**Product:** a benchtop vertical impact rocker for beaker plating. It lifts a plating sample and lets it drop, so that the knock sheds hydrogen bubbles.

**Who needs it and why**
- Plating laboratories that run small test pieces. Bubbles clinging to the sample leave pits, and tapping by hand is not repeatable.

**Sample and bath**
- One-litre beaker, about 110 mm across and 150 mm high, standing on the bench in front of the machine
- Sample plate up to 150 g and 3 mm thick, held firmly at the full drop and kept within 2 degrees of upright
- Immersion depth adjustable over at least 90 mm, reach over at least 35 mm
- The user's plating lead connects to the sample holder, which is insulated from the machine

**Motion**
- Largest drop at least 45 mm, smallest 15 mm or less, with at least four repeatable settings
- 3 to 30 knocks a minute, adjustable while running
- Continuous running through a working day

**Strength**
- Proof load of 65 N straight down at the sample holder, with the base held: no lasting bend

**Environment and safety**
- Wet bench, acid splashes and fumes; no lubricant may reach the bath
- A 12 mm test finger must not reach the drive or the guides
- Off switch on the machine

**Supply**
- 100 V AC mains, about 25 W, through a standard IEC 60320 C14 inlet

**Size and mass**
- At most 400 mm long, 200 mm wide and 400 mm high in any setting
- At most 7 kg, so that one person can move it

**Volume**
- 60 a year

The designer's answer:

**What makes a knock**

The sample has to arrive at speed and stop short. A crank with a 50 mm stroke at 30 strokes a minute reaches only 0.025 × 3.14² = 0.25 m/s², which stirs the bath but doesn't knock. So I lift the sample with a cam and let it fall. From 50 mm it lands at √(2 × 9.81 × 0.05) = 0.99 m/s at most.

A pivoted arm would be the simplest carrier. With the sample 126 mm from the pivot, though, a 50 mm stroke tilts it by 11 degrees each way, and the brief allows 2. I choose a slider on two upright rods, which also keep the arm from turning. The rods and cam stand in a narrow tower at the front, with motor and electrics in a closed box behind. The arm holds the sample 99 mm ahead of the base, which leaves 44 mm to a 110 mm beaker. It can be drawn in by 42 mm.

**A slider loaded far off its guides**

The moving mass is about 0.5 kg with the sample, and its centre lies roughly 67 mm ahead of the rods. The bushes span 49 mm, so the slider would jam at a friction of 49 / (2 × 67) = 0.37. Ball bushings would run freely, but they need grease above a bath, and splashes would reach their balls. I use four turned UHMW polyethylene bushes on polished 316 rods, dry, where I expect 0.1 to 0.2. Each bush has a barb that snaps into a groove, because polyethylene creeps and a press fit alone would loosen under the blows.

The proof load gives 65 × 126 = 8.2 N m, or about 4.1 N m a rod. On an 8 mm rod that is 83 MPa; a 6 mm rod would see about 195 MPa, next to the yield of 316. The arm is 12 × 4 mm 316 and sees about 80 MPa at the edge of its post. The 3.95 mm strips beside its slot work harder; I estimate up to 150 MPa there, still below yield. The slider is milled PVC, so it insulates the arm and its plating current from the rods. The push rod below it is PVC too.

**Lift and drive**

The cam is milled PVC with two lobes, so the shaft turns once for two knocks. A 13 mm stainless roller follows it, 20 mm to one side of the shaft. At the top speed the cam turns only 11 degrees during the 0.1 s fall, so the next lobe is still well away when the slider lands. That lobe's leading wall is nearly radial and picks the roller up from below.

I buy a 6 W induction motor with a tachogenerator, its matching speed-control pack and a 75:1 gearhead. At 90 to 1400 rpm it gives 2.4 to 37 knocks a minute. The gearhead delivers 0.03 × 75 × 0.66 = 1.5 N m. Lifting 5.1 N through 50 mm in about 2 radians takes 0.13 N m on average; with bush friction and the steep part of the lobe I estimate a peak of 0.3 to 0.5 N m. The gearhead's ball bearings carry the cam on a 316 hub. A PTFE face seal, pressed on by a sponge ring, closes the wall where the hub passes through. Two dowels set the motor bracket, and so the cam, to the roller.

**Landing, and setting the drop**

The slider lands on a ring of polyurethane impact foam, 12 mm thick and sunk 5 mm into the stop block. I estimate 3 to 5.5 mm of squeeze and 18 to 24 g at the sample, both to be tested. If the foam fails, the slider meets the block's rim after 7 mm, with the push rod still 5 mm above the deck. At about 35 g the strips beside the arm's slot would then reach the yield of 316, so the machine must not run on without its pad. Nothing prevents that yet: before release the arm must be made thicker, or a switch must stop the motor when the pad fails.

The blow reaches 0.52 × 24 × 9.81 = 122 N. A thumb screw pressed on a plain rod at 0.3 N m gives about 375 N, and at a friction of 0.15 on both sides that holds 112 N. The stop would creep. So the screw has a cone point and sits in one of five dimples, 10 mm apart, for drops of 10 to 50 mm. The stop is on one rod only, where its screw can be reached from the side. The price is that each blow also tips the slider sideways.

**Holding the sample**

The plate's upper edge goes into the slot of a milled clamp, which is welded to a straight 5 mm rod. Two thumb screws press the plate on the slot's flat wall. A second cone-point screw sits in one of 19 seats in that rod, 6 mm apart, for 108 mm of depth. A pin pressed through the rod below the seats meets the hanger block at the highest setting. Without it the rod could rise 35 mm further, and with the slider lifted by hand it would pass 400 mm.

The full drop pulls 0.15 × 24 × 9.81 = 35 N on the plate. A spring clip with 25 N at its tips would press 25 × 16 / 10 = 40 N on a plate pushed well in, and two clips would hold 48 N at a friction of 0.3. But a piece gripped only at the tips would have 30 N, and a polished or oily plate could slip too. At a thumb screw's 375 N, the four faces hold 4 × 375 × 0.05 = 75 N even at a friction of 0.05. The screws' locking patches take part of the 0.3 N m, but 35 N needs only 35 / (4 × 0.05) = 175 N a screw, or 0.14 N m, which leaves 0.16 N m for the patch. The price is about 15 g more ahead of the rods.

**A wet deck under mains parts**

The base is PVC, milled from plate. The electrics stand on a plinth 10 mm above the deck, and a hollow underneath saves about 0.5 kg. The front wall is folded over its full height, without open corners, and all vents are at the rear. Inlet, switch and speed dial are there too, away from the splashes. No cable in the box moves; the user's plating lead, under a knurled nut on the arm, does. The motor, tachogenerator, mains and dial leads have keyed plugs, and every metal panel, the bracket and the motor case are earthed.

With all four feet under the base, a steady 65 N at the sample or a hand leaning on the arm could tip the machine towards the acid. So the front feet stand straight below the clamp, on two 16 × 6 mm bars of 316 beside the beaker. Each bar lies in a groove under the base, held by two screws. At 65 N it carries about 45 N at its foot, or 45 × 99 = 4.5 N m at the base's edge, and sees about 50 MPa. Its rear screw then pulls 45 × 99 / 53 = 84 N on the thread in the PVC. The feet leave 124 mm between them, so a 110 mm beaker has 7 mm on each side.

At 60 a year no mould pays back. Sheet parts are laser-cut and, where needed, folded, plastics and small metal parts milled or turned. The clear guard is 4 mm acrylic, laser-cut, with its hood bent hot. All three pieces are annealed before they are cemented, because solvent crazes stressed acrylic.

**Assembly and service**

Legs, feet, bracket, control pack and capacitor go on the base first, then gearhead and motor, front wall, hub and cam, and the rear wall with its wiring. The rods, the stop, the complete slider and the tie follow from above. The guard's slots are open below, so it lifts off over the arm with the stop left set. The hanger and the cover come last. Renewing the bushes means taking off guard and tie and drawing the slider upward.

**Check against the brief**

- Beaker: met, 110 mm across between feet 124 mm apart. At the full drop the arm stays about 38 mm above a 150 mm rim.
- Sample grip: not shown yet at the full drop. Slippery plates get 75 N against 35 N only if the locking patches take no torque, and too little if they take over 0.16 N m. Whether the clamp's screws stay tight under the knocks, and how much torque their locking patches take, is to be tested; if it is more, the screws need heads for a key.
- Upright within 2 degrees: to be tested, because the seat of the plate in the clamp comes on top of the play. The bushes' play of 0.25 mm over 49 mm is 0.3 degrees, and 1 degree once they are worn by 0.3 mm each. With 0.2 mm of play in a laser-cut slot, the hanger block's pegs could add 0.2 / 15, or 0.8 degrees, and the sum would come close to 2. So the arm's slot is milled and leaves the pegs at most 0.1 mm, which brings it to about 1.4. The arm's play of 0.05 mm in its 16 mm channel adds 0.2. If the test shows more than 2, the bushes must be renewed before they lose 0.3 mm.
- Depth and reach: met, 108 mm against 90 and 42 mm against 35.
- Drop and rate: met, 10 to 50 mm in five settings against 15 to 45 in four, and 2.4 to 37 a minute against 3 to 30.
- Insulated holder: met by layout; each machine is to be tested.
- Proof load: met by calculation against 316's yield of 205 MPa, with about 83 MPa in the rods, 100 MPa in the lip that holds the arm and an estimated 150 MPa beside the arm's slot, which a test must confirm. It is hung on the clamp itself, so that the plate's grip doesn't matter. The base is held for this test, as the brief says, but the front feet straight below the clamp also keep a free-standing machine from tipping.
- Continuous running: to be tested. I estimate 7000 hours for the bushes at full load and top speed. The foam pad must be renewed before it has set by 7 − 5.5 = 1.5 mm, or the slider could reach the block's rim.
- Splashes and lubricant: the guides run dry, but the roller's 624 bearing isn't listed with seals yet, and needs them to keep its grease in. 304 and 303 pit under chloride, and acid attacks brass and acetal. Splashes can be wiped off, but fumes can't, so the cam and slider are PVC, and the hub, rods, roller pin, arm, arm post, hanger with its pin and block, the clamp with its screws and the legs 316. The panels and most screws are 304, and the terminal's stud on the arm is 420, which pits sooner, so splashes must still be wiped off; to be tested, also against fumes. These reach the stud all the same, so it must become a 316 screw. Wear, blows and the roller's hardened bearing rings need testing too.
- Test finger: met, the widest guard opening is 10 mm, under the finger's 12.
- Off switch: met, two-pole, on the rear panel.
- Supply: C14 inlet met; about 25 W, to be measured.
- Size: met, 359 mm long and 173 mm wide over screws and knobs. It is 361 mm high with the hanger fully raised, and at most 361 + 34 = 395 mm when the slider is lifted by hand. The limits are 400, 200 and 400 mm.
- Mass: about 6 kg by estimate, to be weighed.
- Volume: met, with no special tooling beyond drill jigs and a bending form.

**Tipping, slipping plates and acid**

No machine is released without the legs, or before the clamp's grip and the PVC cam and slider have passed their tests. The close pegs matter once the bushes wear, and they will.

design.py (build123d, millimetres) builds the pieces and their assembly, and ends with product, the parts list, where each made piece names the folder of its shop programs. Its other words: bodies: what moves as one, the first standing still; joins: how the copies of a body hold; joints: a tree, each at 0 in the pose drawn; after: joints that move first; holds_by: the pair that keeps a setting, or hand, or load; stops: copies that meet at the end of a range; couples: gears, screws, belts and cables; followers: pushed along until they touch; cables: drawn only; order: each copy with the way it comes from, and how far; show: about six seconds of the product at work; comes_out: pulls right out; yearly: how many are made in a year; spec: the ratings, loads, sizes and flows of such a product; drives: what moves each axis; tools: tool points with their payload; unit: two parts of one bought reducer or screw. Part 1 of 2:

FILE: design.py
"""Vertical impact rocker for beaker plating.

A geared motor turns a two-lobed drop cam. Each lobe lifts the slider by a roller and lets it
fall on a padded stop; the knock sheds hydrogen bubbles from the sample in the clamp.
The origin is on the bench under the guide rods, and the arm points to -x.
"""

import math

from build123d import *


# ---------------------------------------------------------------- shop sizes
PITCH = {3: 0.5, 4: 0.7, 5: 0.8}  # ISO metric coarse
CLEAR = {3: 3.4, 4: 4.5, 5: 5.5}  # clearance holes
CSK_D = 6.72  # ISO 10642 M3 head
LEAD = 0.5  # lead-in of seats and spigots
SEAT_D, SPIGOT_SEAT = 8, 10  # bored seats of the rods, and of the push rod's spigot in the slider
PLAY = 0.05  # it comes off the shaft
SHAFT_D, SPIGOT_D = SEAT_D - PLAY, SPIGOT_SEAT - PLAY

# ---------------------------------------------------------------- base
HEIGHT = 330
FOOT_D, FOOT_H, FOOT_INSET, FOOT_GRIP = 22, 14, 12, 6
BASE_L, BASE_W, BASE_T, BASE_R = 228, 170, 28, 3
BASE_FRONT = -27
BASE_REAR = BASE_FRONT + BASE_L
DECK = FOOT_H + BASE_T
PLINTH_H, PLINTH_W, PLINTH_REAR = 10, 160, 181  # the box's floor stands above the wet deck
FLOOR = DECK + PLINTH_H
HOLLOW_X, HOLLOW, HOLLOW_R, HOLLOW_DEEP = 107, (130, 124), 12, 22  # in the underside
DECK_THREAD, FOOT_THREAD = 10, 12  # depths
FOOT_Y = BASE_W / 2 - FOOT_INSET
# Two flat bars, let into the underside, carry the front feet straight below the clamp, so that a load on the arm can't tip the machine.
LEG_TIP, LEG_HEEL, LEG_W, LEG_T, LEG_R, LEG_PLAY = -137, 36, 16, 6, 4, 0.2
LEG_FOOT_X, LEG_SCREW_X = -126, (-15, 26)
LEG_SCREWS = [(x, s * FOOT_Y) for s in (-1, 1) for x in LEG_SCREW_X]
FRONT_FEET, REAR_FEET = [[(x, s * FOOT_Y) for s in (-1, 1)] for x in (LEG_FOOT_X, BASE_REAR - FOOT_INSET)]

# ---------------------------------------------------------------- drive box
BOX_L, BOX_H = 175, 170
BOX_FRONT = BASE_REAR - BOX_L
COVER_T, PANEL_T = 1, 1.5  # each is bent at a radius of its thickness
COVER_BREAK = 0.25  # the cover's cut edges are brushed to this; the panels are tumbled
COVER_SCREW_X = 6.5
COVER_HOLE = 3.8  # takes up the scatter of the bends
COVER_SCREW_Z = (17, BOX_H - 17)
PANEL_W, PANEL_H = BASE_W - 2 * COVER_T, BOX_H - COVER_T - 0.5
PANEL_SIDE, PANEL_FOOT, PANEL_NOTCH = 12, 17, 4  # the rear panel's flanges and corner reliefs
PANEL_SCREW_X, PANEL_SCREW_Y = 11, 60
PLINTH_FRONT = BOX_FRONT + PANEL_T
TAPE_W, TAPE_T, TAPE_SQUEEZE = 10, 2, 0.6  # sponge tape between the front panel and the cover
FRONT_H = BOX_H - COVER_T - TAPE_T + TAPE_SQUEEZE
FRONT_SIDE, FRONT_SCREW_Y, FRONT_SCREW_Z = 16, 16, 5.5  # its flanges, and its screws into the plinth
CLINCH_D, STUD_D, STUD_L = 4.2, 4, 12  # self-clinching M3 nuts and M4 earth studs
FRONT_STUD, COVER_STUD = (9.5, 120), (114, 30)  # on the far side

# Rear panel, as (y, height over the deck)
INLET_AT, INLET_CUT, INLET_SCREWS = (55, 38), (27, 31), 36  # IEC 60320 C14 with fuse drawer
SWITCH_AT, SWITCH_CUT = (55, 133), (19.2, 13)
REAR_STUDS = [(70, 85), (25, 95)]
POT_AT, POT_HOLE, POT_KEY, POT_KEY_D = (-45, 133), 7.2, 7.8, 3  # M7 bush and its locating tab
DIAL_R, DIAL_TICK, DIAL_TICKS, DIAL_SWEEP = 15, 4, 11, 300
VENTS_AT, VENT_L, VENT_W, VENT_PITCH, VENTS = [(-10, 36), (7, 146)], 60, 3, 6, 5  # air comes in below and leaves above

# ---------------------------------------------------------------- gearmotor and its bracket
AXIS_Z = 98
FRAME, FRAME_PCD, FRAME_BOSS, FRAME_OFFSET = 60, 70, 24, 10  # 60 mm gearhead face
FRAME_HOLES = [(a * FRAME_PCD / math.sqrt(8), b * FRAME_PCD / math.sqrt(8)) for a in (-1, 1) for b in (-1, 1)]
GEARHEAD_X, GEARHEAD_L, MOTOR_L, MOTOR_FLANGE, TACH_L = 46, 40, 75, 7, 12
OUTPUT_D, OUTPUT_L, OUTPUT_FLAT = 8, 32, 3
MOTOR_LEADS, MOTOR_EARTH, MOTOR_PAD = 62, 22, 2  # outlet and bare earth pad, from the motor's flange
RATIO, MOTOR_RPM = 75, 1400
MODULE, PRESSURE_ANGLE, BACKLASH, PINION_TEETH, WHEEL_TEETH, WHEEL_W = 0.4, 20, 0.04, 18, 54, 8  # the first mesh
MESH_RATIO, MESH_CENTRES = WHEEL_TEETH / PINION_TEETH, MODULE * (PINION_TEETH + WHEEL_TEETH) / 2
PINION_TIP, PINION_L, WHEEL_BACK = 21, 14, 33.9  # tip and back lie so far behind the gearhead's face
JOURNAL_D, JOURNAL_L = 4, 2.5  # of the first wheel
MOTOR_PILOT_D, MOTOR_PILOT_L, MOTOR_PILOT_PLAY = 54, 2, 0.03  # it centres the pinion in the gearhead
BRACKET_T, BRACKET_W, BRACKET_H, BRACKET_FOOT, BRACKET_R = 2, 70, 94, 36, 4
BRACKET_SCREWS = [(x, y) for x in (12, 28) for y in (-24, 24)]
BRACKET_DOWELS = [(20, y) for y in (-29, 29)]  # they set the cam to the roller
DOWEL_D, DOWEL_L, DOWEL_SUNK, DOWEL_FIT = 4, 12, 8, 0.03  # so much tight in the base and free in the bracket
BRACKET_STUD_Z, BOSS_HOLE = 86, FRAME_BOSS + 0.3

# ---------------------------------------------------------------- cam and hub
STROKE = 50
CAM_FRONT, CAM_T, CAM_TRACK = -2, 11.5, 9  # the roller runs on the front layer
CAM_R, WAIST_R, CAM_LEAN = 37, 11.5, 14
FLANK_R, FLANK_AT = 27, (14, 13)
# The notch's wall is nearly radial, so it does not draw the roller in, and long enough to lift it even off the stop's rim.
PICKUP_ANGLE, PICKUP_OFFSET, NOSE_R = 15, 5, 6
NOTCH_R = 6  # it runs out on the waist, 2 clear of the roller
CAM_BLEND, CAM_TIP_R = 4, 1.5
CAM_SCREWS = [(0, -7), (0, 7)]
HUB_X = CAM_FRONT + CAM_T
HUB_D, HUB_T = 28, 12
NECK_D, HUB_L = 13.9, 26
PILOT_D, PILOT_L = 6, 4
HUB_FLOOR = GEARHEAD_X - OUTPUT_L - HUB_X  # the shaft's end stops here
HUB_DRILL, HUB_SET_Z, HUB_THREAD = 6.5, 7.5, 6
SEAL_D, SEAL_T, SEAL_BORE, SEAL_SPIGOT, SEAL_L, SEAL_HOLE = 24, 1.7, 14, 17, 3, 18.5
CUSHION_T, CUSHION_BORE = 4, 13.5  # the hub squeezes it to 2.8

# ---------------------------------------------------------------- rods, tie and stop
ROD_Y, ROD_L, ROD_SEAT = 42.5, 300, 25
ROD_Z = DECK - ROD_SEAT
ROD_LOCK_Z = DECK - BASE_T / 2
ROD_FLAT, ROD_FLAT_L, LOCK_MOUTH = 3.5, 10, 11  # flat for the set screw
TIE_L, TIE_W, TIE_T, TIE_R, TIE_SEAT = 111, 18, 10, 2, 8
TIE_Z = ROD_Z + ROD_L - TIE_SEAT
SLIDER_Z, SLIDER_H, SLIDER_W, SLIDER_T = 194, 48, 108, 25  # its round end covers the whole pad
SLIDER_SCREW_Z = 36
# UHMW polyethylene on the polished rods has a friction of 0.1 to 0.2; with the full load the slider would lock at 0.37.
# At a wear factor of 2e-6 mm3/N m the bushes lose 0.3 mm in 7000 hours at top speed, with 1 mm still left between push rod and cam.
BUSH_BORE, BUSH_SEAT, BUSH_TIGHT, BUSH_L = 8.2, 11, 0.08, 8
FLANGE_SEAT, BUSH_FLANGE = 14, 2  # the lower flanges lie flush, so that the pad meets a flat face
BUSH_FLANGE_D = FLANGE_SEAT - 0.2
BARB_D, BARB_NOSE, BARB_L, BARB_TAPER = 11.7, 10.5, 2.5, 1.7  # it keeps the knock from dragging a bush out of its seat
GROOVE_D, GROOVE_W, GROOVE_AT = 12, 3, BUSH_L - 0.2  # the barb snaps into this groove of the slider
# In a blow the foam pad has 6 N/mm and a loss factor of 0.6. With the friction of the bushes it stops the full drop, at 0.95 m/s,
# in 3 to 5.5 mm, and the sample feels 18 to 24 g.
CUP_D, CUP_DEEP = 21, 5  # the pad is bonded into this cup of the stop block
PAD_D, PAD_BORE, PAD_T = CUP_D - 0.2, 10, 12
PAD_Z = SLIDER_Z - STROKE - PAD_T
STOP_D, STOP_H, STOP_SCREW_Z = 24, 9, 128
STOP_TAIL_D, STOP_TAIL = 11, 13  # the tapered tail clears the cam, and lengthens the bore against cocking
STOP_Z = PAD_Z - STOP_H - STOP_TAIL
REST_D, REST_L, REST_TIGHT = 2, 12, 0.02  # the loosened stop rests on this pin, level with its lowest dimple
REST_Z = STOP_Z - REST_D / 2
REST_IN = 5  # it lies along y, where the knock bends the rod least, and ends this far from the rod's axis toward the cam
DIMPLE_D, DIMPLE_PITCH, DIMPLES = 4, 10, 5  # 90 degree cones, one for each height of drop
POINT_D = 1  # flat of the ISO 4027 cone points of the M4 stop and hanger screws
STOP_TRAVEL = DIMPLE_PITCH * (DIMPLES - 1)
# The dimples lie in a flat this far from the rod's axis, which the bush bridges; it runs out in a ramp at each end
INDEX_FLAT, INDEX_L, INDEX_RAMP = 3, STOP_TRAVEL + DIMPLE_D + 2, 10
INDEX_Z = STOP_SCREW_Z + STOP_TRAVEL / 2

# ---------------------------------------------------------------- push rod and roller
PUSH_X, PUSH_Y, PUSH_D, PUSH_L = -6, -20, 12, 90
PUSH_SPIGOT, PUSH_COLLAR, PUSH_FLAT, CENTRE_D = 42, 4, 1, 2.5  # the spigot keeps its centre hole
ROLLER_BORE, ROLLER_D, ROLLER_W = 4, 13, 5  # 624 ball bearing
ROLLER_Z = AXIS_Z + math.sqrt((CAM_R + ROLLER_D / 2) ** 2 - PUSH_Y**2)  # it stands on the crest
BOSS_D, BOSS_H = 6.5, 3  # bears on the inner ring only, and keeps the rod this far from the cam
ROLLER_X = PUSH_X + PUSH_FLAT + BOSS_H
PIN_D, PIN_JOURNAL, PIN_HEAD = 4.005, ROLLER_W - 0.2, 1.5  # k5 in the bearing
PIN_KNURL, PIN_HOLE, PIN_GRIP, PIN_DEEP = 3.55, 3.5, 7, 8

# ---------------------------------------------------------------- arm and hanger
POST_D, POST_H = 16, 17.5
POST_SEAT, POST_SPIGOT = 13, 20  # the spigot is wide enough to back the channel's thin lower lip
POST_SPIGOT_D = POST_SEAT - PLAY
POST_Z = SLIDER_Z + SLIDER_H
SLIDER_SCREWS = [(y, SLIDER_T / 2 + x + seat / 2 + 1) for x, y, seat in ((0, 0, POST_SEAT), (PUSH_X, PUSH_Y, SPIGOT_SEAT))]  # y and depth, through post and push rod
ARM_Z, ARM_H, ARM_T, ARM_TIP, ARM_HEEL = 250, 12, 4, -132, POST_D / 2
ARM_SLOT_W, ARM_SLOT_END = 4.1, -60  # milled, and no wider, so that the pegs keep the hanger upright
TERMINAL_X, TERMINAL_D = -42, 3  # cathode stud on the far side
HANGER_X, HANGER_Y, HANGER_D, HANGER_TOP = -126, -8.5, 5, 283
DEPTH_RANGE, SEAT_PITCH, HANGER_SEAT_D = (-30, 78), 6, 2.6  # a 90 degree seat for the screw's point at each depth
BLOCK_FRONT, BLOCK_REAR, BLOCK_W, BLOCK_BORE = -8, 27, 12, 5.1
PEG_D, PEG_L, PEG_X = 4, 2, (9, 24)  # they ride in the arm's slot
BLOCK_SCREW_X, BLOCK_THREAD = sum(PEG_X) / 2, 7.5
REACH_TRAVEL = ARM_SLOT_END - HANGER_X - PEG_X[1]
# The sample's upper edge goes into the clamp's slot, and two screws press it on the wall next to the hanger.
CLAMP_Z, CLAMP_L, CLAMP_T, CLAMP_H = 116, 26, 11, 15
CLAMP_WALL, CLAMP_SLOT, CLAMP_DEEP = 3.5, 3.5, 11
CLAMP_PITCH, CLAMP_SCREW_Z, CLAMP_SCREW_L = 16, 5, 8
CLAMP_Y = HANGER_Y + HANGER_D / 2 + CLAMP_WALL  # the wall's face
CLAMP_SCREWS = [HANGER_X + s * CLAMP_PITCH / 2 for s in (-1, 1)]
HANGER_SEATS = [ARM_Z - CLAMP_Z - lift for lift in range(DEPTH_RANGE[0], DEPTH_RANGE[1] + 1, SEAT_PITCH)]
# A pin like the stop's meets the block's underside at the highest setting. It lies along x, where the sample's weight bends the hanger least.
HANGER_PIN_Z = ARM_Z - ARM_H / 2 - DEPTH_RANGE[1] - CLAMP_Z - REST_D / 2

# ---------------------------------------------------------------- guard
GUARD_FRONT, GUARD_REAR, GUARD_W, GUARD_T = -25, 22, 120, 4
GUARD_H = HEIGHT - DECK
HOOD_X = GUARD_FRONT + GUARD_T
HOOD_L = GUARD_REAR - HOOD_X
GUARD_SLOT_W, GUARD_SLOT_TOP = 7, 290
STOP_SLOT_W, STOP_SLOT_LEAD = 7, 1.5  # the screw sways in it with the rod; open below, so that the guard lifts off with the stop left set
STOP_SLOT_TOP = STOP_SCREW_Z + STOP_TRAVEL + 2.5  # it stops the screw just above the highest dimple
STOP_TICK_X, STOP_TICK = 5, 11  # a tick beside the slot for each dimple
GUARD_BACK_Z = DECK + BOX_H + 1  # the back plate closes the tower above the box
GUARD_SCREW_X, GUARD_SCREW_Z = 15, 6
CLEAT_L, CLEAT_W, CLEAT_H, CLEAT_R, CLEAT_SUNK, CLEAT_PLAY = 22, 9, 14, 3.5, 2, 0.2
CLEAT_X, CLEAT_Y = GUARD_REAR - CLEAT_L / 2, GUARD_W / 2 - GUARD_T - CLEAT_W / 2
CLEAT_SCREW_X, CLEAT_THREAD, CLEAT_GRIP, CLEAT_BORE = 6, 8.5, 9, 6.5

# ---------------------------------------------------------------- electrics
PACK_AT, PACK, PACK_EAR, PACK_EAR_T = (122, -53), (96, 46, 34), 53, 2  # the motor maker's speed-control pack
POWER_PITCH, SIGNAL_PITCH = 7.62, 2.5  # GMSTB and XH connectors
PLUG_SIZES = {POWER_PITCH: (8, 10), SIGNAL_PITCH: (5, 3)}  # length in the socket and above it
SOCKETS = {  # poles, pitch, middle on the pack, turn
    "Mains": (2, POWER_PITCH, (39, -7), 90),
    "Motor": (5, POWER_PITCH, (6, -11), 0),
    "Tacho": (2, SIGNAL_PITCH, (-32, 9), 90),
    "Dial": (3, SIGNAL_PITCH, (39, 15), 90),
}
TAB_W, TAB_T, TAB_L, RECEPTACLE_L, RECEPTACLE_ON = 4.8, 0.8, 8, 14, 6.5  # 4.8 mm quick-connect tabs
INLET_DEEP, INLET_TABS = 19, [(-7, -4), (7, -4), (0, 8)]  # live, neutral, earth
SWITCH_DEEP, SWITCH_TABS = 12, [(x, y) for x in (5, -5) for y in (-4, 4)]  # in, in, out, out
CAPACITOR_AT, CAPACITOR, CAPACITOR_EAR, CAPACITOR_TABS = (110, 66), (31, 17, 27), -21, [(-6, 0), (6, 0)]
LUG_T, LUG_L, LUG_BARREL = 0.8, 15, 3.6
POT_LUGS, POT_LUG_DEEP, POT_LUG_L = (-5, 0, 5), 4, 14

REAR_SCREWS = [(BASE_REAR - PANEL_SCREW_X, s * PANEL_SCREW_Y) for s in (-1, 1)]
BRACKET_FIXINGS, DOWELS = [[(GEARHEAD_X + x, FRAME_OFFSET + y) for x, y in places] for places in (BRACKET_SCREWS, BRACKET_DOWELS)]
CAPACITOR_SCREW = (CAPACITOR_AT[0] + CAPACITOR_EAR, CAPACITOR_AT[1])
PACK_SCREWS = [(PACK_AT[0] + s * PACK_EAR, PACK_AT[1]) for s in (-1, 1)]
FLOOR_SCREWS = [*BRACKET_FIXINGS, CAPACITOR_SCREW, *PACK_SCREWS]

UP = (Align.CENTER, Align.CENTER, Align.MIN)
DOWN = (Align.CENTER, Align.CENTER, Align.MAX)


# ================================================================ features
def at(point, way=(0, 0, 1), x=None):
    """A place whose z axis points that way."""
    return Location(Plane(origin=point, x_dir=x, z_dir=way))


def hole(d, depth, lead=0.0, point=180):
    """A hole sunk at each open location, with a lead-in and the angle of its drill's point."""
    r = d / 2
    tip = depth + r * math.tan(math.radians(90 - point / 2))
    mouth = [(r + lead, 0), (r, -lead)] if lead else [(r, 0)]
    section = Wire.make_polygon([(x, 0, z) for x, z in [(0, 0), *mouth, (r, -depth), (0, -tip)]])
    add(Solid.revolve(Face(section), 360, Axis.Z), mode=Mode.SUBTRACT)


def tapped(m, depth):
    """A blind thread, drilled three pitches deeper."""
    hole(m, depth)
    hole(m - PITCH[m], depth + 3 * PITCH[m], point=140)


def dimple(d):
    """A 90 degree cone sunk at each open location."""
    Cone(0, d / 2, d / 2, align=DOWN, mode=Mode.SUBTRACT)


def folded(outside, t, radius):
    """Section of a strip t thick, bent to the left along that outside line at this inside radius."""
    with BuildSketch(mode=Mode.PRIVATE) as strip:
        with BuildLine():
            FilletPolyline(*outside, radius=radius + t)
            offset(amount=t, side=Side.LEFT)
        make_face()
    return strip.sketch


def arch(width, height, radius):
    """A plate standing on y = 0 with its two top corners rounded."""
    with BuildSketch(mode=Mode.PRIVATE) as plate:
        Rectangle(width, height, align=(Align.CENTER, Align.MIN))
        fillet(plate.vertices().group_by(Axis.Y)[-1], radius)
    return plate.sketch


def nearest(shapes, point):
    return shapes.sort_by_distance((*point, 0)[:3])[0]


def rims(part, *heights):
    """The outermost circular edge at each of these heights."""
    circles = part.edges().filter_by(GeomType.CIRCLE)
    return [circles.filter_by_position(Axis.Z, z - 0.01, z + 0.01).sort_by(SortBy.RADIUS)[-1] for z in heights]


# ================================================================ base and drive box
def make_base():
    """Origin on the deck, between the rods."""
    with BuildPart() as base:
        with BuildSketch():
            with Locations((BASE_FRONT + BASE_L / 2, 0)):
                RectangleRounded(BASE_L, BASE_W, BASE_R)
        extrude(amount=-BASE_T)
        with BuildSketch():
            with Locations(((PLINTH_FRONT + PLINTH_REAR) / 2, 0)):
                RectangleRounded(PLINTH_REAR - PLINTH_FRONT, PLINTH_W, BASE_R)
        extrude(amount=PLINTH_H)
        with BuildSketch(Plane.XY.offset(-BASE_T)):
            with Locations((HOLLOW_X, 0)):
                RectangleRounded(*HOLLOW, HOLLOW_R)
        extrude(amount=HOLLOW_DEEP, mode=Mode.SUBTRACT)
        with BuildSketch():
            with Locations((CLEAT_X, -CLEAT_Y), (CLEAT_X, CLEAT_Y)):
                RectangleRounded(CLEAT_L + CLEAT_PLAY, CLEAT_W + CLEAT_PLAY, CLEAT_R + CLEAT_PLAY / 2)
        extrude(amount=-CLEAT_SUNK, mode=Mode.SUBTRACT)
        with Locations((0, -ROD_Y), (0, ROD_Y)):
            hole(SEAT_D, ROD_SEAT, LEAD)
        with Locations(*REAR_SCREWS, *[(x, y, PLINTH_H) for x, y in FLOOR_SCREWS]):
            tapped(4, DECK_THREAD)
        with Locations(*[at((PLINTH_FRONT, s * FRONT_SCREW_Y, FRONT_SCREW_Z), (-1, 0, 0)) for s in (-1, 1)]):
            tapped(4, DECK_THREAD)
        with Locations(*[(x, y, PLINTH_H) for x, y in DOWELS]):
            hole(DOWEL_D - DOWEL_FIT, DOWEL_SUNK + 1, LEAD, point=140)
        with BuildSketch(Plane.XY.offset(-BASE_T)):  # the legs' grooves
            with Locations(*[((LEG_TIP + LEG_HEEL) / 2, s * FOOT_Y) for s in (-1, 1)]):
                RectangleRounded(LEG_HEEL - LEG_TIP + LEG_PLAY, LEG_W + LEG_PLAY, LEG_R + LEG_PLAY / 2)
        extrude(amount=LEG_T, mode=Mode.SUBTRACT)
        with Locations(*[at((x, y, -BASE_T), (0, 0, -1)) for x, y in REAR_FEET], *[at((x, y, LEG_T - BASE_T), (0, 0, -1)) for x, y in LEG_SCREWS]):
            tapped(4, FOOT_THREAD)
        with Locations(*[at((CLEAT_SCREW_X, y, -BASE_T), (0, 0, -1)) for y in (-CLEAT_Y, CLEAT_Y)]):
            hole(CLEAT_BORE, BASE_T - CLEAT_SUNK - CLEAT_GRIP)
            hole(CLEAR[3], BASE_T)
        with Locations(*[at((BASE_FRONT, y, ROD_LOCK_Z - DECK), (-1, 0, 0)) for y in (-ROD_Y, ROD_Y)]):
            hole(CLEAR[5], LOCK_MOUTH, point=140)
            hole(5, -BASE_FRONT)
    return base.part


def make_leg():
    """Origin on the underside, level with the rods."""
    with BuildPart() as leg:
        with BuildSketch():
            with Locations(((LEG_TIP + LEG_HEEL) / 2, 0)):
                RectangleRounded(LEG_HEEL - LEG_TIP, LEG_W, LEG_R)
        extrude(amount=LEG_T)
        with Locations(*[(x, 0, LEG_T) for x in LEG_SCREW_X]):
            hole(CLEAR[4], LEG_T)
        with Locations((LEG_FOOT_X, 0, LEG_T)):
            hole(4, LEG_T)
    return leg.part


def make_cover():
    """Origin on the deck, in the middle of the front edge."""
    y = BASE_W / 2
    with BuildPart() as cover:
        extrude(Plane.YZ * folded([(y, 0), (y, BOX_H), (-y, BOX_H), (-y, 0)], COVER_T, COVER_T), amount=BOX_L, dir=(1, 0, 0))
        ends = cover.faces().filter_by(Axis.X)
        feet = cover.faces().filter_by(Axis.Z).group_by(Axis.Z)[0]
        chamfer(ends.edges() + feet.edges().filter_by(Axis.X), COVER_BREAK)
        with Locations(*[at((x, y, z), (0, 1, 0)) for x in (COVER_SCREW_X, BOX_L - COVER_SCREW_X) for z in COVER_SCREW_Z]):
            hole(COVER_HOLE, BASE_W)
        with Locations(at((COVER_STUD[0], y, COVER_STUD[1]), (0, 1, 0))):
            hole(STUD_D, COVER_T)
    return cover.part


def make_front_panel():
    """The wall that faces the bath: its sides are folded over the whole height, so it has no open corners. Origin at the foot of its outer face."""
    y = PANEL_W / 2
    with BuildPart() as panel:
        extrude(folded([(FRONT_SIDE, y), (0, y), (0, -y), (FRONT_SIDE, -y)], PANEL_T, PANEL_T), amount=FRONT_H, dir=(0, 0, 1))
        with Locations(*[at((COVER_SCREW_X, y, z), (0, 1, 0)) for z in COVER_SCREW_Z]):
            hole(CLINCH_D, PANEL_W)
        with Locations(at((FRONT_STUD[0], y, FRONT_STUD[1]), (0, 1, 0))):
            hole(STUD_D, PANEL_T)
        with Locations(*[at((0, s * FRONT_SCREW_Y, FRONT_SCREW_Z), (-1, 0, 0)) for s in (-1, 1)]):
            hole(CLEAR[4], PANEL_T)
        with Locations(at((0, 0, AXIS_Z - DECK), (-1, 0, 0))):
            hole(SEAL_HOLE, PANEL_T)
    return panel.part


def rear_openings():
    """The rear panel's cut-outs, as seen from behind the machine."""
    with BuildSketch(mode=Mode.PRIVATE) as openings:
        with Locations(INLET_AT):
            RectangleRounded(*INLET_CUT, 1)
        with Locations(SWITCH_AT):
            Rectangle(*SWITCH_CUT)
        with Locations(POT_AT):
            Circle(POT_HOLE / 2)
            with Locations((-POT_KEY, 0)):
                Circle(POT_KEY_D / 2)
        with Locations(*VENTS_AT):
            with GridLocations(0, VENT_PITCH, 1, VENTS):
                SlotOverall(VENT_L, VENT_W)
    return openings.sketch


def make_rear_panel():
    """A wall with two sides and a foot folded to +x. Origin at the foot of its outer face."""
    y, narrow = PANEL_W / 2, PANEL_W - 2 * PANEL_NOTCH
    outside = Plane(origin=(0, 0, 0), x_dir=(0, -1, 0), z_dir=(-1, 0, 0))
    with BuildPart() as panel:
        sides = folded([(PANEL_SIDE, y), (0, y), (0, -y), (PANEL_SIDE, -y)], PANEL_T, PANEL_T)
        extrude(Plane.XY.offset(PANEL_NOTCH) * sides, amount=PANEL_H - 2 * PANEL_NOTCH, dir=(0, 0, 1))
        extrude(Plane.XZ * folded([(0, PANEL_H), (0, 0), (PANEL_FOOT, 0)], PANEL_T, PANEL_T), amount=narrow / 2, both=True)
        with Locations(*[at((COVER_SCREW_X, y, z), (0, 1, 0)) for z in COVER_SCREW_Z]):
            hole(CLINCH_D, PANEL_W)
        with Locations(*[(PANEL_SCREW_X, s * PANEL_SCREW_Y, PANEL_T) for s in (-1, 1)]):
            hole(CLEAR[4], PANEL_T)
        with Locations(*[outside.location * Pos(*stud) for stud in REAR_STUDS]):
            hole(STUD_D, PANEL_T)
        extrude(outside * rear_openings(), amount=PANEL_T, dir=(1, 0, 0), mode=Mode.SUBTRACT)
        with Locations(outside.location * Pos(*INLET_AT)):
            with GridLocations(INLET_SCREWS, 0, 2, 1):
                hole(CLINCH_D, PANEL_T)
        with BuildSketch(outside):  # the speed dial's ticks
            with Locations(POT_AT):
                with PolarLocations(DIAL_R + DIAL_TICK / 2, DIAL_TICKS, 90 - DIAL_SWEEP / 2, DIAL_SWEEP, endpoint=True):
                    Rectangle(DIAL_TICK, 0.2)
        extrude(amount=-0.3, mode=Mode.SUBTRACT)
    return panel.part


def make_motor_bracket():
    """Origin on the box's floor, under the middle of the face that takes the gearhead."""
    z = AXIS_Z - FLOOR
    with BuildPart() as bracket:
        section = folded([(-BRACKET_T, BRACKET_H), (-BRACKET_T, 0), (BRACKET_FOOT, 0)], BRACKET_T, BRACKET_T)
        extrude(Plane.XZ * section, amount=BRACKET_W / 2, both=True)
        top = bracket.edges().filter_by(Axis.X).group_by(Axis.Z)[-1]
        toe = bracket.edges().filter_by(Axis.Z).group_by(Axis.X)[-1]
        fillet(top + toe, BRACKET_R)
        with Locations(Plane.YZ):
            with Locations((-FRAME_OFFSET, z)):
                hole(BOSS_HOLE, BRACKET_T)
            with Locations(*[(a, z + b) for a, b in FRAME_HOLES]):
                hole(CLEAR[4], BRACKET_T)
            with Locations((0, BRACKET_STUD_Z)):
                hole(STUD_D, BRACKET_T)
        with Locations(*[(x, y, BRACKET_T) for x, y in BRACKET_SCREWS]):
            hole(CLEAR[4], BRACKET_T)
        with Locations(*[(x, y, BRACKET_T) for x, y in BRACKET_DOWELS]):
            hole(DOWEL_D + DOWEL_FIT, BRACKET_T)
    return bracket.part


# ================================================================ cam shaft
def make_hub():
    """Origin on the face that takes the cam; the shaft comes in from -z."""
    with BuildPart() as hub:
        Cylinder(HUB_D / 2, HUB_T, align=DOWN)
        Cylinder(NECK_D / 2, HUB_L, align=DOWN)
        Cylinder((PILOT_D - PLAY) / 2, PILOT_L, align=UP)
        chamfer(rims(hub, PILOT_L, 0, -HUB_T, -HUB_L), LEAD)
        with Locations(at((0, 0, -HUB_L), (0, 0, -1))):
            hole(OUTPUT_D, HUB_L - HUB_FLOOR, LEAD)  # H7 for the gearhead's 8 h7 shaft
            hole(HUB_DRILL, HUB_L - HUB_FLOOR + 1, point=140)
        with Locations(*CAM_SCREWS):
            tapped(3, HUB_THREAD)
        with Locations(at((HUB_D / 2, 0, -HUB_SET_Z), (1, 0, 0))):
            hole(4, HUB_D / 2)
    return hub.part


def make_shaft_seal():
    """A face seal: it turns with the hub, and its cushion presses it on the wall. Origin on that face."""
    with BuildPart() as seal:
        Cylinder(SEAL_D / 2, SEAL_T, align=UP)
        Cylinder(SEAL_SPIGOT / 2, SEAL_L, align=DOWN)
        chamfer(rims(seal, -SEAL_L), LEAD)
        with Locations((0, 0, SEAL_T)):
            hole(SEAL_BORE, SEAL_T + SEAL_L)
    return seal.part


def make_seal_cushion():
    """Closed-cell EPDM sponge: it closes the seal's bore and takes up the hub's end float."""
    with BuildPart() as cushion:
        with BuildSketch():
            Circle(SEAL_D / 2)
            Circle(CUSHION_BORE / 2, mode=Mode.SUBTRACT)
        extrude(amount=CUSHION_T)
    return cushion.part


def cam_outline(track):
    """Two lobes: a rising flank, a crest and a straight back. The roller's track is also notched, so that it is picked up from below."""
    with BuildSketch(mode=Mode.PRIVATE) as lobe:
        with Locations((WAIST_R, 0)):
            Rectangle(CAM_R, CAM_R + 1, align=(Align.MAX, Align.MIN))
        Circle(CAM_R, mode=Mode.INTERSECT)
        with Locations(FLANK_AT):
            Circle(FLANK_R, mode=Mode.INTERSECT)
        fillet(nearest(lobe.vertices(), (WAIST_R, CAM_R)), CAM_TIP_R)
        fillet(nearest(lobe.vertices(), (0, CAM_R)), CAM_BLEND)
        if track:
            with Locations(Rot(0, 0, PICKUP_ANGLE) * Pos(PICKUP_OFFSET, 0)):
                Rectangle(CAM_R, 2 * CAM_R, align=(Align.MAX, Align.CENTER), mode=Mode.SUBTRACT)
            fillet(lobe.vertices().sort_by(Axis.X)[0], NOSE_R)
    with BuildSketch(mode=Mode.PRIVATE) as outline:
        Circle(WAIST_R)
        with PolarLocations(0, 2):
            add(lobe.sketch)
        roots = [v for v in outline.vertices() if abs(math.hypot(v.X, v.Y) - WAIST_R) < 0.01 and abs(v.Y) > 1]
        fillet(roots, NOTCH_R if track else CAM_BLEND)
    return outline.sketch.rotate(Axis.Z, -CAM_LEAN)


def make_cam():
    """Origin on the front face. It turns anticlockwise about z."""
    with BuildPart() as cam:
        extrude(cam_outline(track=True), amount=CAM_TRACK, dir=(0, 0, -1))
        extrude(Plane.XY.offset(-CAM_TRACK) * cam_outline(track=False), amount=CAM_T - CAM_TRACK, dir=(0, 0, -1))
        with Locations(*CAM_SCREWS):
            hole(CLEAR[3], CAM_T, (CSK_D - CLEAR[3]) / 2)
        with Locations(at((0, 0, -CAM_T), (0, 0, -1))):
            hole(PILOT_D, PILOT_L + 1, LEAD)
    return cam.part


# ================================================================ tower
def make_guide_rod():
    with BuildPart() as rod:
        Cylinder(SHAFT_D / 2, ROD_L, align=UP)
        chamfer(rims(rod, 0, ROD_L), LEAD)
        with Locations((-ROD_FLAT, 0, ROD_LOCK_Z - ROD_Z)):
            Box(SEAT_D, SEAT_D, ROD_FLAT_L, align=(Align.MAX, Align.CENTER, Align.CENTER), mode=Mode.SUBTRACT)
    return rod.part


def make_stop_rod():
    """A guide rod with a row of dimples for the stop's screw, sunk below the bush's track, and a hole for the rest pin."""
    depth = SEAT_D / 2 - INDEX_FLAT
    ramp = depth / math.tan(math.radians(INDEX_RAMP))
    with BuildPart() as rod:
        add(make_guide_rod())
        with BuildSketch(Plane.YZ):
            with Locations((-SEAT_D / 2, INDEX_Z - ROD_Z)):
                Trapezoid(INDEX_L + 2 * ramp, depth, INDEX_RAMP, rotation=-90, align=(Align.CENTER, Align.MIN))
        extrude(amount=SEAT_D / 2, both=True, mode=Mode.SUBTRACT)
        with Locations(*[at((0, -INDEX_FLAT, STOP_SCREW_Z - ROD_Z + k * DIMPLE_PITCH), (0, -1, 0)) for k in range(DIMPLES)]):
            dimple(DIMPLE_D)
        with Locations(at((0, -SEAT_D / 2, REST_Z - ROD_Z), (0, -1, 0))):
            hole(REST_D - REST_TIGHT, SEAT_D)
    return rod.part


def make_rod_tie():
    """Origin in the middle of the underside. Its ends steady the guard."""
    with BuildPart() as tie:
        with BuildSketch():
            RectangleRounded(TIE_W, TIE_L, TIE_R)
        extrude(amount=TIE_T)
        with Locations(*[at((0, y, 0), (0, 0, -1)) for y in (-ROD_Y, ROD_Y)]):
            hole(SEAT_D, TIE_SEAT, LEAD)
        with Locations(*[at((0, s * TIE_L / 2, TIE_T / 2), (0, s, 0)) for s in (-1, 1)]):
            hole(4, TIE_L / 2 - ROD_Y)
    return tie.part


def make_stop_block():
    """Origin on the rod's axis, at the end of the tail. If the pad fails, the cup's rim keeps the push rod off the deck."""
    rim = STOP_TAIL + STOP_H + CUP_DEEP
    with BuildPart() as stop:
        Cone(STOP_TAIL_D / 2, STOP_D / 2, STOP_TAIL, align=UP)
        with Locations((0, 0, STOP_TAIL)):
            Cylinder(STOP_D / 2, STOP_H + CUP_DEEP, align=UP)
        with Locations((0, 0, rim)):
            hole(CUP_D, CUP_DEEP, LEAD)
        with Locations(at((0, 0, 0), (0, 0, -1))):
            hole(SEAT_D, rim, LEAD)
        with Locations(at((0, -STOP_D / 2, STOP_SCREW_Z - STOP_Z), (0, -1, 0))):
            hole(4, STOP_D / 2)
    return stop.part


def make_stop_pad():
    with BuildPart() as pad:
        with BuildSketch():
            Circle(PAD_D / 2)
            Circle(PAD_BORE / 2, mode=Mode.SUBTRACT)
        extrude(amount=PAD_T)
    return pad.part


def stop_slot():
    """The slot for the stop's screw, from the hood's lower edge upward, with a flared mouth."""
    with BuildSketch(mode=Mode.PRIVATE) as slot:
        SlotOverall(2 * (STOP_SLOT_TOP - DECK), STOP_SLOT_W, rotation=90)
        RegularPolygon(STOP_SLOT_W / 2 + STOP_SLOT_LEAD, 4)
    return slot.sketch


def make_guard_hood():
    """Sides and top in one hot-bent strip. Origin on the deck, in the middle of its front edge."""
    y = GUARD_W / 2
    near_side = Plane(origin=(-HOOD_X, -y, 0), x_dir=(1, 0, 0), z_dir=(0, -1, 0))
    with BuildPart() as hood:
        extrude(Plane.YZ * folded([(y, 0), (y, GUARD_H), (-y, GUARD_H), (-y, 0)], GUARD_T, GUARD_T), amount=HOOD_L, dir=(1, 0, 0))
        extrude(near_side * stop_slot(), amount=GUARD_T, dir=(0, 1, 0), mode=Mode.SUBTRACT)
        with BuildSketch(near_side):
            with Locations((STOP_TICK_X + STOP_TICK / 2, STOP_SCREW_Z - DECK + STOP_TRAVEL / 2)):
                with GridLocations(0, DIMPLE_PITCH, 1, DIMPLES):
                    Rectangle(STOP_TICK, 0.2)
        extrude(amount=-0.3, mode=Mode.SUBTRACT)
        with Locations(at((GUARD_SCREW_X - HOOD_X, y, GUARD_SCREW_Z), (0, 1, 0))):
            hole(CLEAR[3], GUARD_W)
    return hood.part


def make_guard_front():
    """The slot is open below, so that the guard lifts off over the arm."""
    with BuildPart() as front:
        with BuildSketch():
            add(arch(GUARD_W, GUARD_H, GUARD_T))
            SlotOverall(2 * (GUARD_SLOT_TOP - DECK), GUARD_SLOT_W, rotation=90, mode=Mode.SUBTRACT)
        extrude(amount=GUARD_T)
    return front.part


def make_guard_back():
    with BuildPart() as back:
        extrude(arch(GUARD_W - 2 * GUARD_T, HEIGHT - GUARD_T - GUARD_BACK_Z, GUARD_T), amount=GUARD_T)
    return back.part


def make_guard_block():
    """Sits in a pocket of the base and takes a screw of the guard. Origin in the middle of its underside."""
    with BuildPart() as block:
        with BuildSketch():
            RectangleRounded(CLEAT_L, CLEAT_W, CLEAT_R)
        extrude(amount=CLEAT_H)
        with Locations(at((CLEAT_SCREW_X - CLEAT_X, 0, 0), (0, 0, -1))):
            tapped(3, CLEAT_THREAD)
        with Locations(at((GUARD_SCREW_X - CLEAT_X, CLEAT_W / 2, GUARD_SCREW_Z + CLEAT_SUNK), (0, 1, 0))):
            hole(3, CLEAT_W)
    return block.part


# ================================================================ slider
def bush_seats():
    """Where the bushes' flanges bear on the slider: two below, then two above."""
    return [at((0, y, z), (0, 0, way)) for z, way in ((BUSH_FLANGE, -1), (SLIDER_H, 1)) for y in (-ROD_Y, ROD_Y)]


def make_slider():
    """Origin in the middle of the underside. It also insulates the arm from the rods."""
    with BuildPart() as slider:
        with BuildSketch():
            SlotOverall(SLIDER_W, SLIDER_T, rotation=90)
        extrude(amount=SLIDER_H)
        with Locations(*[at((0, y, 0), (0, 0, -1)) for y in (-ROD_Y, ROD_Y)]):
            hole(FLANGE_SEAT, BUSH_FLANGE)
        with Locations(*bush_seats()):
            hole(BUSH_SEAT, (SLIDER_H - BUSH_FLANGE) / 2, LEAD)
            with Locations((0, 0, -GROOVE_AT)):
                hole(GROOVE_D, GROOVE_W)
        with Locations((0, 0, SLIDER_H)):
            hole(POST_SEAT, POST_SPIGOT + 1, LEAD)
        with Locations(at((PUSH_X, PUSH_Y, 0), (0, 0, -1))):
            hole(SPIGOT_SEAT, PUSH_SPIGOT + 1, LEAD)
        for y, depth in SLIDER_SCREWS:
            with Locations(at((-SLIDER_T / 2, y, SLIDER_SCREW_Z), (-1, 0, 0))):
                hole(CLEAR[4], depth, point=118)
    return slider.part


def make_guide_bush():
    """Origin under the flange."""
    nose = -BUSH_L - BARB_L
    with BuildPart() as bush:
        Cylinder(BUSH_FLANGE_D / 2, BUSH_FLANGE, align=UP)
        Cylinder((BUSH_SEAT + BUSH_TIGHT) / 2, BUSH_L, align=DOWN)
        with BuildSketch(Plane.XZ):
            Polygon((0, nose), (BARB_NOSE / 2, nose), (BARB_D / 2, nose + BARB_TAPER), (BARB_D / 2, -BUSH_L), (0, -BUSH_L), align=None)
        revolve()
        with Locations(Pos(0, 0, BUSH_FLANGE), at((0, 0, nose), (0, 0, -1))):
            hole(BUSH_BORE, (BUSH_FLANGE - nose) / 2, LEAD)
    return bush.part


def make_push_rod():
    """Origin at the shoulder. The flat on its back clears the cam."""
    roller = at((PUSH_FLAT + BOSS_H, 0, ROLLER_Z - SLIDER_Z), (1, 0, 0))
    with BuildPart() as rod:
        Cylinder(PUSH_D / 2, PUSH_L, align=DOWN)
        Cylinder(SPIGOT_D / 2, PUSH_SPIGOT, align=UP)
        chamfer(rims(rod, PUSH_SPIGOT, -PUSH_L), LEAD)
        with Locations((PUSH_FLAT, 0, -PUSH_COLLAR)):
            Box(PUSH_D, PUSH_D, PUSH_L, align=(Align.MIN, Align.CENTER, Align.MAX), mode=Mode.SUBTRACT)
        with Locations(roller):
            Cylinder(BOSS_D / 2, BOSS_H, align=DOWN)
            hole(PIN_HOLE, PIN_DEEP, 0.3)
        with Locations((0, 0, PUSH_SPIGOT)):
            Cone(0, CENTRE_D / 2, CENTRE_D / 2 * math.sqrt(3), align=DOWN, mode=Mode.SUBTRACT)
        with Locations(at((SPIGOT_SEAT / 2, 0, SLIDER_SCREW_Z), (1, 0, 0))):
            hole(4, SPIGOT_SEAT)
    return rod.part


def make_roller_pin():
    """Origin under the head. The knurled shank passes through the bearing and bites in the push rod."""
    with BuildPart() as pin:
        Cylinder(BOSS_D / 2, PIN_HEAD, align=UP)
        Cylinder(PIN_D / 2, PIN_JOURNAL, align=DOWN)
        Cylinder(PIN_KNURL / 2, ROLLER_W + PIN_GRIP, align=DOWN)
        chamfer(rims(pin, -ROLLER_W - PIN_GRIP), LEAD)
    return pin.part


def make_arm_post():
    """Origin at the shoulder. The lips of the channel take the arm's moment, and the knob clamps it to the channel's floor."""
    floor = at((0, ARM_T / 2, ARM_Z - POST_Z), (0, -1, 0), (1, 0, 0))
    with BuildPart() as post:
        Cylinder(POST_D / 2, POST_H, align=UP)
        Cylinder(POST_SPIGOT_D / 2, POST_SPIGOT, align=DOWN)
        chamfer(rims(post, POST_H, -POST_SPIGOT), LEAD)
        with Locations(floor):
            Box(2 * POST_D, ARM_H + PLAY, POST_D, align=UP, mode=Mode.SUBTRACT)
            hole(4, POST_D)
        with Locations(at((POST_SEAT / 2, 0, SLIDER_SCREW_Z - SLIDER_H), (1, 0, 0))):
            hole(4, POST_SEAT)
    return post.part


def make_arm():
    """Origin at the post's screw. The long edges are ground to fit the post's channel."""
    first = HANGER_X + PEG_X[0]
    with BuildPart() as arm:
        with BuildSketch():
            with Locations(((ARM_TIP + ARM_HEEL) / 2, 0)):
                RectangleRounded(ARM_HEEL - ARM_TIP, ARM_H, 1)
            with Locations(((first + ARM_SLOT_END) / 2, 0)):
                SlotCenterToCenter(ARM_SLOT_END - first, ARM_SLOT_W, mode=Mode.SUBTRACT)
            Circle(CLEAR[4] / 2, mode=Mode.SUBTRACT)
            with Locations((TERMINAL_X, 0)):
                Circle(TERMINAL_D / 2, mode=Mode.SUBTRACT)
        extrude(amount=ARM_T)
    return arm.part


def make_hanger_block():
    """Origin on the hanger's axis, level with the middle of the arm."""
    face = -ARM_T / 2 - HANGER_Y
    with BuildPart() as block:
        with BuildSketch(Plane.XZ.offset(-face)):
            with Locations(((BLOCK_FRONT + BLOCK_REAR) / 2, 0)):
                RectangleRounded(BLOCK_REAR - BLOCK_FRONT, ARM_H, 1)
        extrude(amount=BLOCK_W)
        with Locations(*[at((x, face, 0), (0, 1, 0)) for x in PEG_X]):
            Cylinder(PEG_D / 2, PEG_L, align=UP)
        with Locations(at((BLOCK_SCREW_X, face, 0), (0, 1, 0))):
            tapped(4, BLOCK_THREAD)
        with Locations(at((0, 0, -ARM_H / 2), (0, 0, -1))):
            hole(BLOCK_BORE, ARM_H, LEAD)
        with Locations(at((BLOCK_FRONT, 0, 0), (-1, 0, 0))):
            hole(4, -BLOCK_FRONT)
    return block.part


def make_hanger():
    """Origin at the lower end."""
    with BuildPart() as hanger:
        Cylinder(HANGER_D / 2, HANGER_TOP - CLAMP_Z, align=UP)
        chamfer(rims(hanger, 0, HANGER_TOP - CLAMP_Z), LEAD)
        with Locations(*[at((-HANGER_D / 2, 0, z), (-1, 0, 0)) for z in HANGER_SEATS]):
            dimple(HANGER_SEAT_D)
        with Locations(at((-HANGER_D, 0, HANGER_PIN_Z), (-1, 0, 0))):
            hole(REST_D - REST_TIGHT, 2 * HANGER_D)
    return hanger.part


def make_clamp():
    """Origin at the foot of the face that meets the hanger, in its middle. The sample enters from below."""
    with BuildPart() as clamp:
        with BuildSketch():
            with Locations((0, CLAMP_T / 2)):
                RectangleRounded(CLAMP_L, CLAMP_T, 1.5)
        extrude(amount=CLAMP_H)
        with Locations((0, CLAMP_WALL, 0)):
            Box(2 * CLAMP_L, CLAMP_SLOT, CLAMP_DEEP, align=(Align.CENTER, Align.MIN, Align.MIN), mode=Mode.SUBTRACT)
        with Locations(*[at((s * CLAMP_PITCH / 2, CLAMP_T, CLAMP_SCREW_Z), (0, 1, 0)) for s in (-1, 1)]):
            hole(4, CLAMP_T - CLAMP_WALL - CLAMP_SLOT)
    return clamp.part


# ================================================================ bought: fasteners
def make_screw(kind, m, length):
    head_d, head_h = {("ISO4762", 3): (5.5, 3), ("ISO4762", 4): (7, 4), ("ISO7045", 3): (5.6, 2.4), ("ISO7045", 4): (8, 3.1),
                      ("ISO7380", 3): (5.7, 1.65), ("ISO10642", 3): (CSK_D, 0), ("ISO4026", 4): (4, 0), ("ISO4026", 5): (5, 0)}[kind, m]
    with BuildPart() as screw:
        Cylinder(m / 2, length, align=DOWN)
        chamfer(rims(screw, -length), 0.11 * m)
        if head_h:
            Cylinder(head_d / 2, head_h, align=UP)
            fillet(rims(screw, head_h), head_h * (0.1 if kind == "ISO4762" else 0.55))
        elif head_d > m:
            Cone(m / 2, head_d / 2, (head_d - m) / 2, align=DOWN)
        with BuildSketch(Plane.XY.offset(head_h)):
            if kind == "ISO7045":
                Rectangle(m, m / 4)
                Rectangle(m / 4, m)
            else:
                RegularPolygon(m * (0.25 if kind == "ISO4026" else 0.35), 6, major_radius=False)
        extrude(amount=-0.4 * m, mode=Mode.SUBTRACT)
    return screw.part


def make_ring(bore, d, h):
    with BuildPart() as ring:
        Cylinder(d / 2, h, align=UP)
        Cylinder(bore / 2, h, align=UP, mode=Mode.SUBTRACT)
    return ring.part


def make_nut(m, across, h):
    with BuildPart() as nut:
        with BuildSketch():
            RegularPolygon(across / 2, 6, major_radius=False)
            Circle(m / 2, mode=Mode.SUBTRACT)
        extrude(amount=h)
    return nut.part


def make_lock_nut():
    with BuildPart() as nut:
        add(make_nut(4, 7, 3.2))
        add(make_ring(4, 6.6, 5))
    return nut.part


def make_clinch_nut():
    with BuildPart() as nut:
        Cylinder(6.3 / 2, 1.5, align=UP)
        Cylinder(CLINCH_D / 2, 0.9, align=DOWN)
        Hole(1.5)
    return nut.part


def make_stud(m, length):
    with BuildPart() as stud:
        Cylinder(m / 2, length, align=UP)
        chamfer(rims(stud, length), 0.11 * m)
    return stud.part


def make_dowel(d, length):
    with BuildPart() as dowel:
        Cylinder(d / 2, length, align=UP)
        chamfer(rims(dowel, 0, length), d / 10)
    return dowel.part


def knurled_head(collar_d, collar_h, head_d, head_h):
    with BuildPart(mode=Mode.PRIVATE) as head:
        Cylinder(collar_d / 2, collar_h, align=UP)
        with BuildSketch(Plane.XY.offset(collar_h)):
            Circle(head_d / 2)
            with PolarLocations(head_d / 2, 2 * head_d):
                Rectangle(0.5, 0.5, rotation=45, mode=Mode.SUBTRACT)
        extrude(amount=head_h)
    return head.part


def make_thumb_screw(m, length, head, pointed=False):
    with BuildPart() as screw:
        Cylinder(m / 2, length, align=DOWN)
        chamfer(rims(screw, -length), (m - POINT_D) / 2 if pointed else 0.11 * m)
        add(knurled_head(*head))
    return screw.part


def make_terminal_nut():
    with BuildPart() as nut:
        add(knurled_head(6, 3.9, 12, 3))
        Hole(TERMINAL_D / 2)
    return nut.part


def make_foot():
    with BuildPart() as foot:
        Cone(FOOT_D / 2 - 1.5, FOOT_D / 2, FOOT_H, align=UP)
        fillet(rims(foot, 0), 1.5)
        with Locations(at((0, 0, 0), (0, 0, -1))):
            hole(10, FOOT_H - FOOT_GRIP)
            hole(CLEAR[4], FOOT_H)
    return foot.part


def make_cover_tape():
    """Origin on the cover's underside, in the middle of its front edge."""
    with BuildPart() as tape:
        Box(TAPE_W, PANEL_W, TAPE_T, align=(Align.MIN, Align.CENTER, Align.MAX))
    return tape.part

# ================================================================ bought: gearmotor, origin on the gearhead's face at the shaft
def motor_frame():
    with BuildSketch(mode=Mode.PRIVATE) as frame:
        with Locations((-FRAME_OFFSET, 0)):
            RectangleRounded(FRAME, FRAME, 4)
            with Locations(*FRAME_HOLES):
                Circle(CLEAR[4] / 2, mode=Mode.SUBTRACT)
    return frame.sketch


def toothed(teeth, first):
    """Outline of an involute spur gear, with its first tooth at this angle."""
    pitch, a = MODULE * teeth / 2, math.radians(PRESSURE_ANGLE)
    base, root, tip = pitch * math.cos(a), pitch - 1.25 * MODULE, pitch + MODULE

    def flank(r):
        roll = math.acos(base / r)
        half = (math.pi * MODULE - BACKLASH) / (4 * pitch) + (math.tan(a) - a) - (math.tan(roll) - roll)
        return r * math.cos(half), r * math.sin(half)

    with BuildSketch(mode=Mode.PRIVATE) as tooth:
        with BuildLine():
            side = ThreePointArc(flank(max(base, root)), flank(pitch), flank(tip))
            Line((root - MODULE, 0), side @ 0)
            Line(side @ 1, (tip, 0))
            mirror(about=Plane.XZ)
        make_face()
    with BuildSketch(mode=Mode.PRIVATE) as gear:
        Circle(root)
        with PolarLocations(0, teeth, first):
            add(tooth.sketch)
    return gear.sketch


def make_gearhead():
    with BuildPart() as case:
        extrude(motor_frame(), amount=GEARHEAD_L, dir=(0, 0, -1))
        Cylinder(FRAME_BOSS / 2, 3, align=UP)
        with Locations((-FRAME_OFFSET, 0, -8)):
            hole(FRAME - 6, GEARHEAD_L - 14)  # the gear chamber
            hole(10, GEARHEAD_L - 8)
        with Locations((-FRAME_OFFSET, MESH_CENTRES, -WHEEL_BACK)):
            hole(JOURNAL_D + PLAY, JOURNAL_L + LEAD)
        with Locations(at((-FRAME_OFFSET, 0, -GEARHEAD_L), (0, 0, -1))):
            hole(MOTOR_PILOT_D, MOTOR_PILOT_L + 0.2, LEAD)
        with Locations((0, 0, 3)):
            hole(OUTPUT_D + 0.05, 11)
    return case.part


def make_gearhead_shaft():
    with BuildPart() as shaft:
        with Locations((0, 0, OUTPUT_L)):
            Cylinder((OUTPUT_D - 0.01) / 2, OUTPUT_L + 9, align=DOWN)
        chamfer(rims(shaft, OUTPUT_L), 0.4)
        with Locations((OUTPUT_FLAT, 0, OUTPUT_L)):
            Box(OUTPUT_D, OUTPUT_D, 12, align=(Align.MIN, Align.CENTER, Align.MAX), mode=Mode.SUBTRACT)
        with Locations((0, 0, -8.1)):
            Cylinder(16, 12, align=DOWN)  # the last wheel of the train
    return shaft.part


def make_gearhead_input():
    """The first wheel of the train, on its own journal above the motor's axis. The motor's pinion slides into mesh with it."""
    back = Pos(-FRAME_OFFSET, MESH_CENTRES, -WHEEL_BACK)
    with BuildPart() as stage:
        extrude(back * toothed(WHEEL_TEETH, 270 + 180 / WHEEL_TEETH), amount=WHEEL_W, dir=(0, 0, 1))
        with Locations(back):
            Cylinder(5, 13.6, align=UP)  # the pinion of the second stage
            Cylinder(JOURNAL_D / 2, JOURNAL_L, align=DOWN)
    return stage.part


def make_motor():
    with BuildPart() as case:
        extrude(Plane.XY.offset(-GEARHEAD_L) * motor_frame(), amount=MOTOR_FLANGE, dir=(0, 0, -1))
        with Locations((-FRAME_OFFSET, 0, -GEARHEAD_L)):
            Cylinder(FRAME / 2 - 0.5, MOTOR_L, align=DOWN)
            Cylinder(FRAME / 2 - 4, MOTOR_L + TACH_L, align=DOWN)  # the tachogenerator's cap
            fillet(rims(case, -GEARHEAD_L - MOTOR_L, -GEARHEAD_L - MOTOR_L - TACH_L), 2)
            Cylinder((MOTOR_PILOT_D - MOTOR_PILOT_PLAY) / 2, MOTOR_PILOT_L, align=UP)
            with Locations((0, 0, MOTOR_PILOT_L)):
                hole(8.05, MOTOR_PILOT_L + MOTOR_L)
            with Locations((0, 0, -16)):
                hole(31, 42)  # the stator's bore
            with Locations((FRAME / 2, 0, -MOTOR_LEADS)):
                Box(6, 8, 16)  # the leads' grommet
            with Locations(at((0, FRAME / 2 + MOTOR_PAD, -MOTOR_EARTH), (0, 1, 0))):
                Cylinder(5, 2 * MOTOR_PAD, align=DOWN)
                hole(4, 7)
    return case.part


def make_motor_rotor():
    """The pinion is cut on the shaft, and chamfered so that it finds the wheel's gaps."""
    end = Pos(-FRAME_OFFSET, 0, -PINION_TIP)
    with BuildPart() as rotor:
        with Locations(end):
            Cylinder(4, GEARHEAD_L + MOTOR_L - PINION_TIP - 1, align=DOWN)
        chamfer(rims(rotor, -PINION_TIP), LEAD)
        with BuildSketch(end):
            Circle(5)
            add(toothed(PINION_TEETH, 90), mode=Mode.SUBTRACT)
        extrude(amount=-PINION_L, mode=Mode.SUBTRACT)
        with Locations((-FRAME_OFFSET, 0, -GEARHEAD_L - 16.2)):
            Cylinder(15.2, 41.6, align=DOWN)
    return rotor.part


# ================================================================ bought: electrical parts
def tabs(places, z):
    with Locations(*[(x, y, z + math.copysign(TAB_L / 2, z)) for x, y in places]):
        Box(TAB_W, TAB_T, TAB_L)


def make_inlet():
    with BuildPart() as inlet:
        with BuildSketch():
            RectangleRounded(30, 34, 2)
            SlotCenterToCenter(INLET_SCREWS, 8)
            with GridLocations(INLET_SCREWS, 0, 2, 1):
                Circle(CLEAR[3] / 2, mode=Mode.SUBTRACT)
        extrude(amount=3)
        with BuildSketch():
            RectangleRounded(INLET_CUT[0] - 0.5, INLET_CUT[1] - 0.5, 1)
        extrude(amount=-INLET_DEEP)
        with BuildSketch(Plane.XY.offset(3)) as mouth:
            with Locations((0, 5.5)):
                Rectangle(24.5, 16.5)
            chamfer(mouth.vertices().group_by(Axis.Y)[-1], 5)
        extrude(amount=-17, mode=Mode.SUBTRACT)
        with Locations((-7, 3.5, -14), (7, 3.5, -14), (0, 7.5, -14)):
            Box(2, 4, 14, align=UP)
        with Locations((0, -10, 3)):
            Box(24, 9, 1, align=UP)  # the fuse drawer
        tabs(INLET_TABS, -INLET_DEEP)
    return inlet.part


def make_switch():
    w, h = SWITCH_CUT[0] - 0.2, SWITCH_CUT[1] - 0.2
    with BuildPart() as switch:
        Box(w + 2, h + 2.2, 2, align=UP)
        Box(w, h, SWITCH_DEEP, align=DOWN)
        with Locations((0, 0, 2)):
            Box(16.2, 10.4, 7, align=DOWN, mode=Mode.SUBTRACT)
        with Locations(Rot(90, 0, 0)):
            Cylinder(1, h)
        with BuildSketch(Plane.XZ):  # two barbs behind the panel
            Polygon((w / 2, -5), (w / 2 + 0.5, -PANEL_T), (w / 2, -PANEL_T), align=None)
            mirror(about=Plane.YZ)
        extrude(amount=3, both=True)
        tabs(SWITCH_TABS, -SWITCH_DEEP)
    return switch.part


def make_switch_rocker():
    with BuildPart() as rocker:
        with BuildSketch(Plane.XZ):
            Polygon((-7, -1.8), (7, -1.8), (7, 2.5), (0, 3), (-6.4, 5), align=None)
            Circle(1.05, mode=Mode.SUBTRACT)
        extrude(amount=5, both=True)
    return rocker.part


def make_potentiometer():
    """Origin on the inside of the panel."""
    with BuildPart() as pot:
        Cylinder(8.5, 9, align=DOWN)
        Cylinder(3.5, 6.5, align=UP)
        with Locations((-POT_KEY, 0, 0)):
            Box(1.2, 2.4, PANEL_T, align=UP)
        with Locations(*[(x, 0, -POT_LUG_DEEP) for x in POT_LUGS]):
            Box(2, POT_LUG_L, 0.5, align=(Align.CENTER, Align.MAX, Align.CENTER))
        with Locations((0, 0, 6.5)):
            hole(6.05, 11)
        with Locations((0, 0, -1)):
            hole(10.2, 2.2)
    return pot.part


def make_potentiometer_shaft():
    with BuildPart() as shaft:
        with Locations((0, 0, -3.1)):
            Cylinder(5, 2, align=UP)
            Cylinder(3, 18.1, align=UP)
    return shaft.part


def make_speed_knob():
    """Origin on the inside of the panel, as for the potentiometer."""
    with BuildPart() as knob:
        with Locations((0, 0, PANEL_T + 1)):
            add(knurled_head(26, 3, 20, 12))
        with Locations(at((0, 0, 0), (0, 0, -1))):
            hole(14, 7)
            hole(6, 15)
        with Locations((0, 6, PANEL_T + 16)):
            Box(1, 8, 1, mode=Mode.SUBTRACT)  # the pointer
    return knob.part
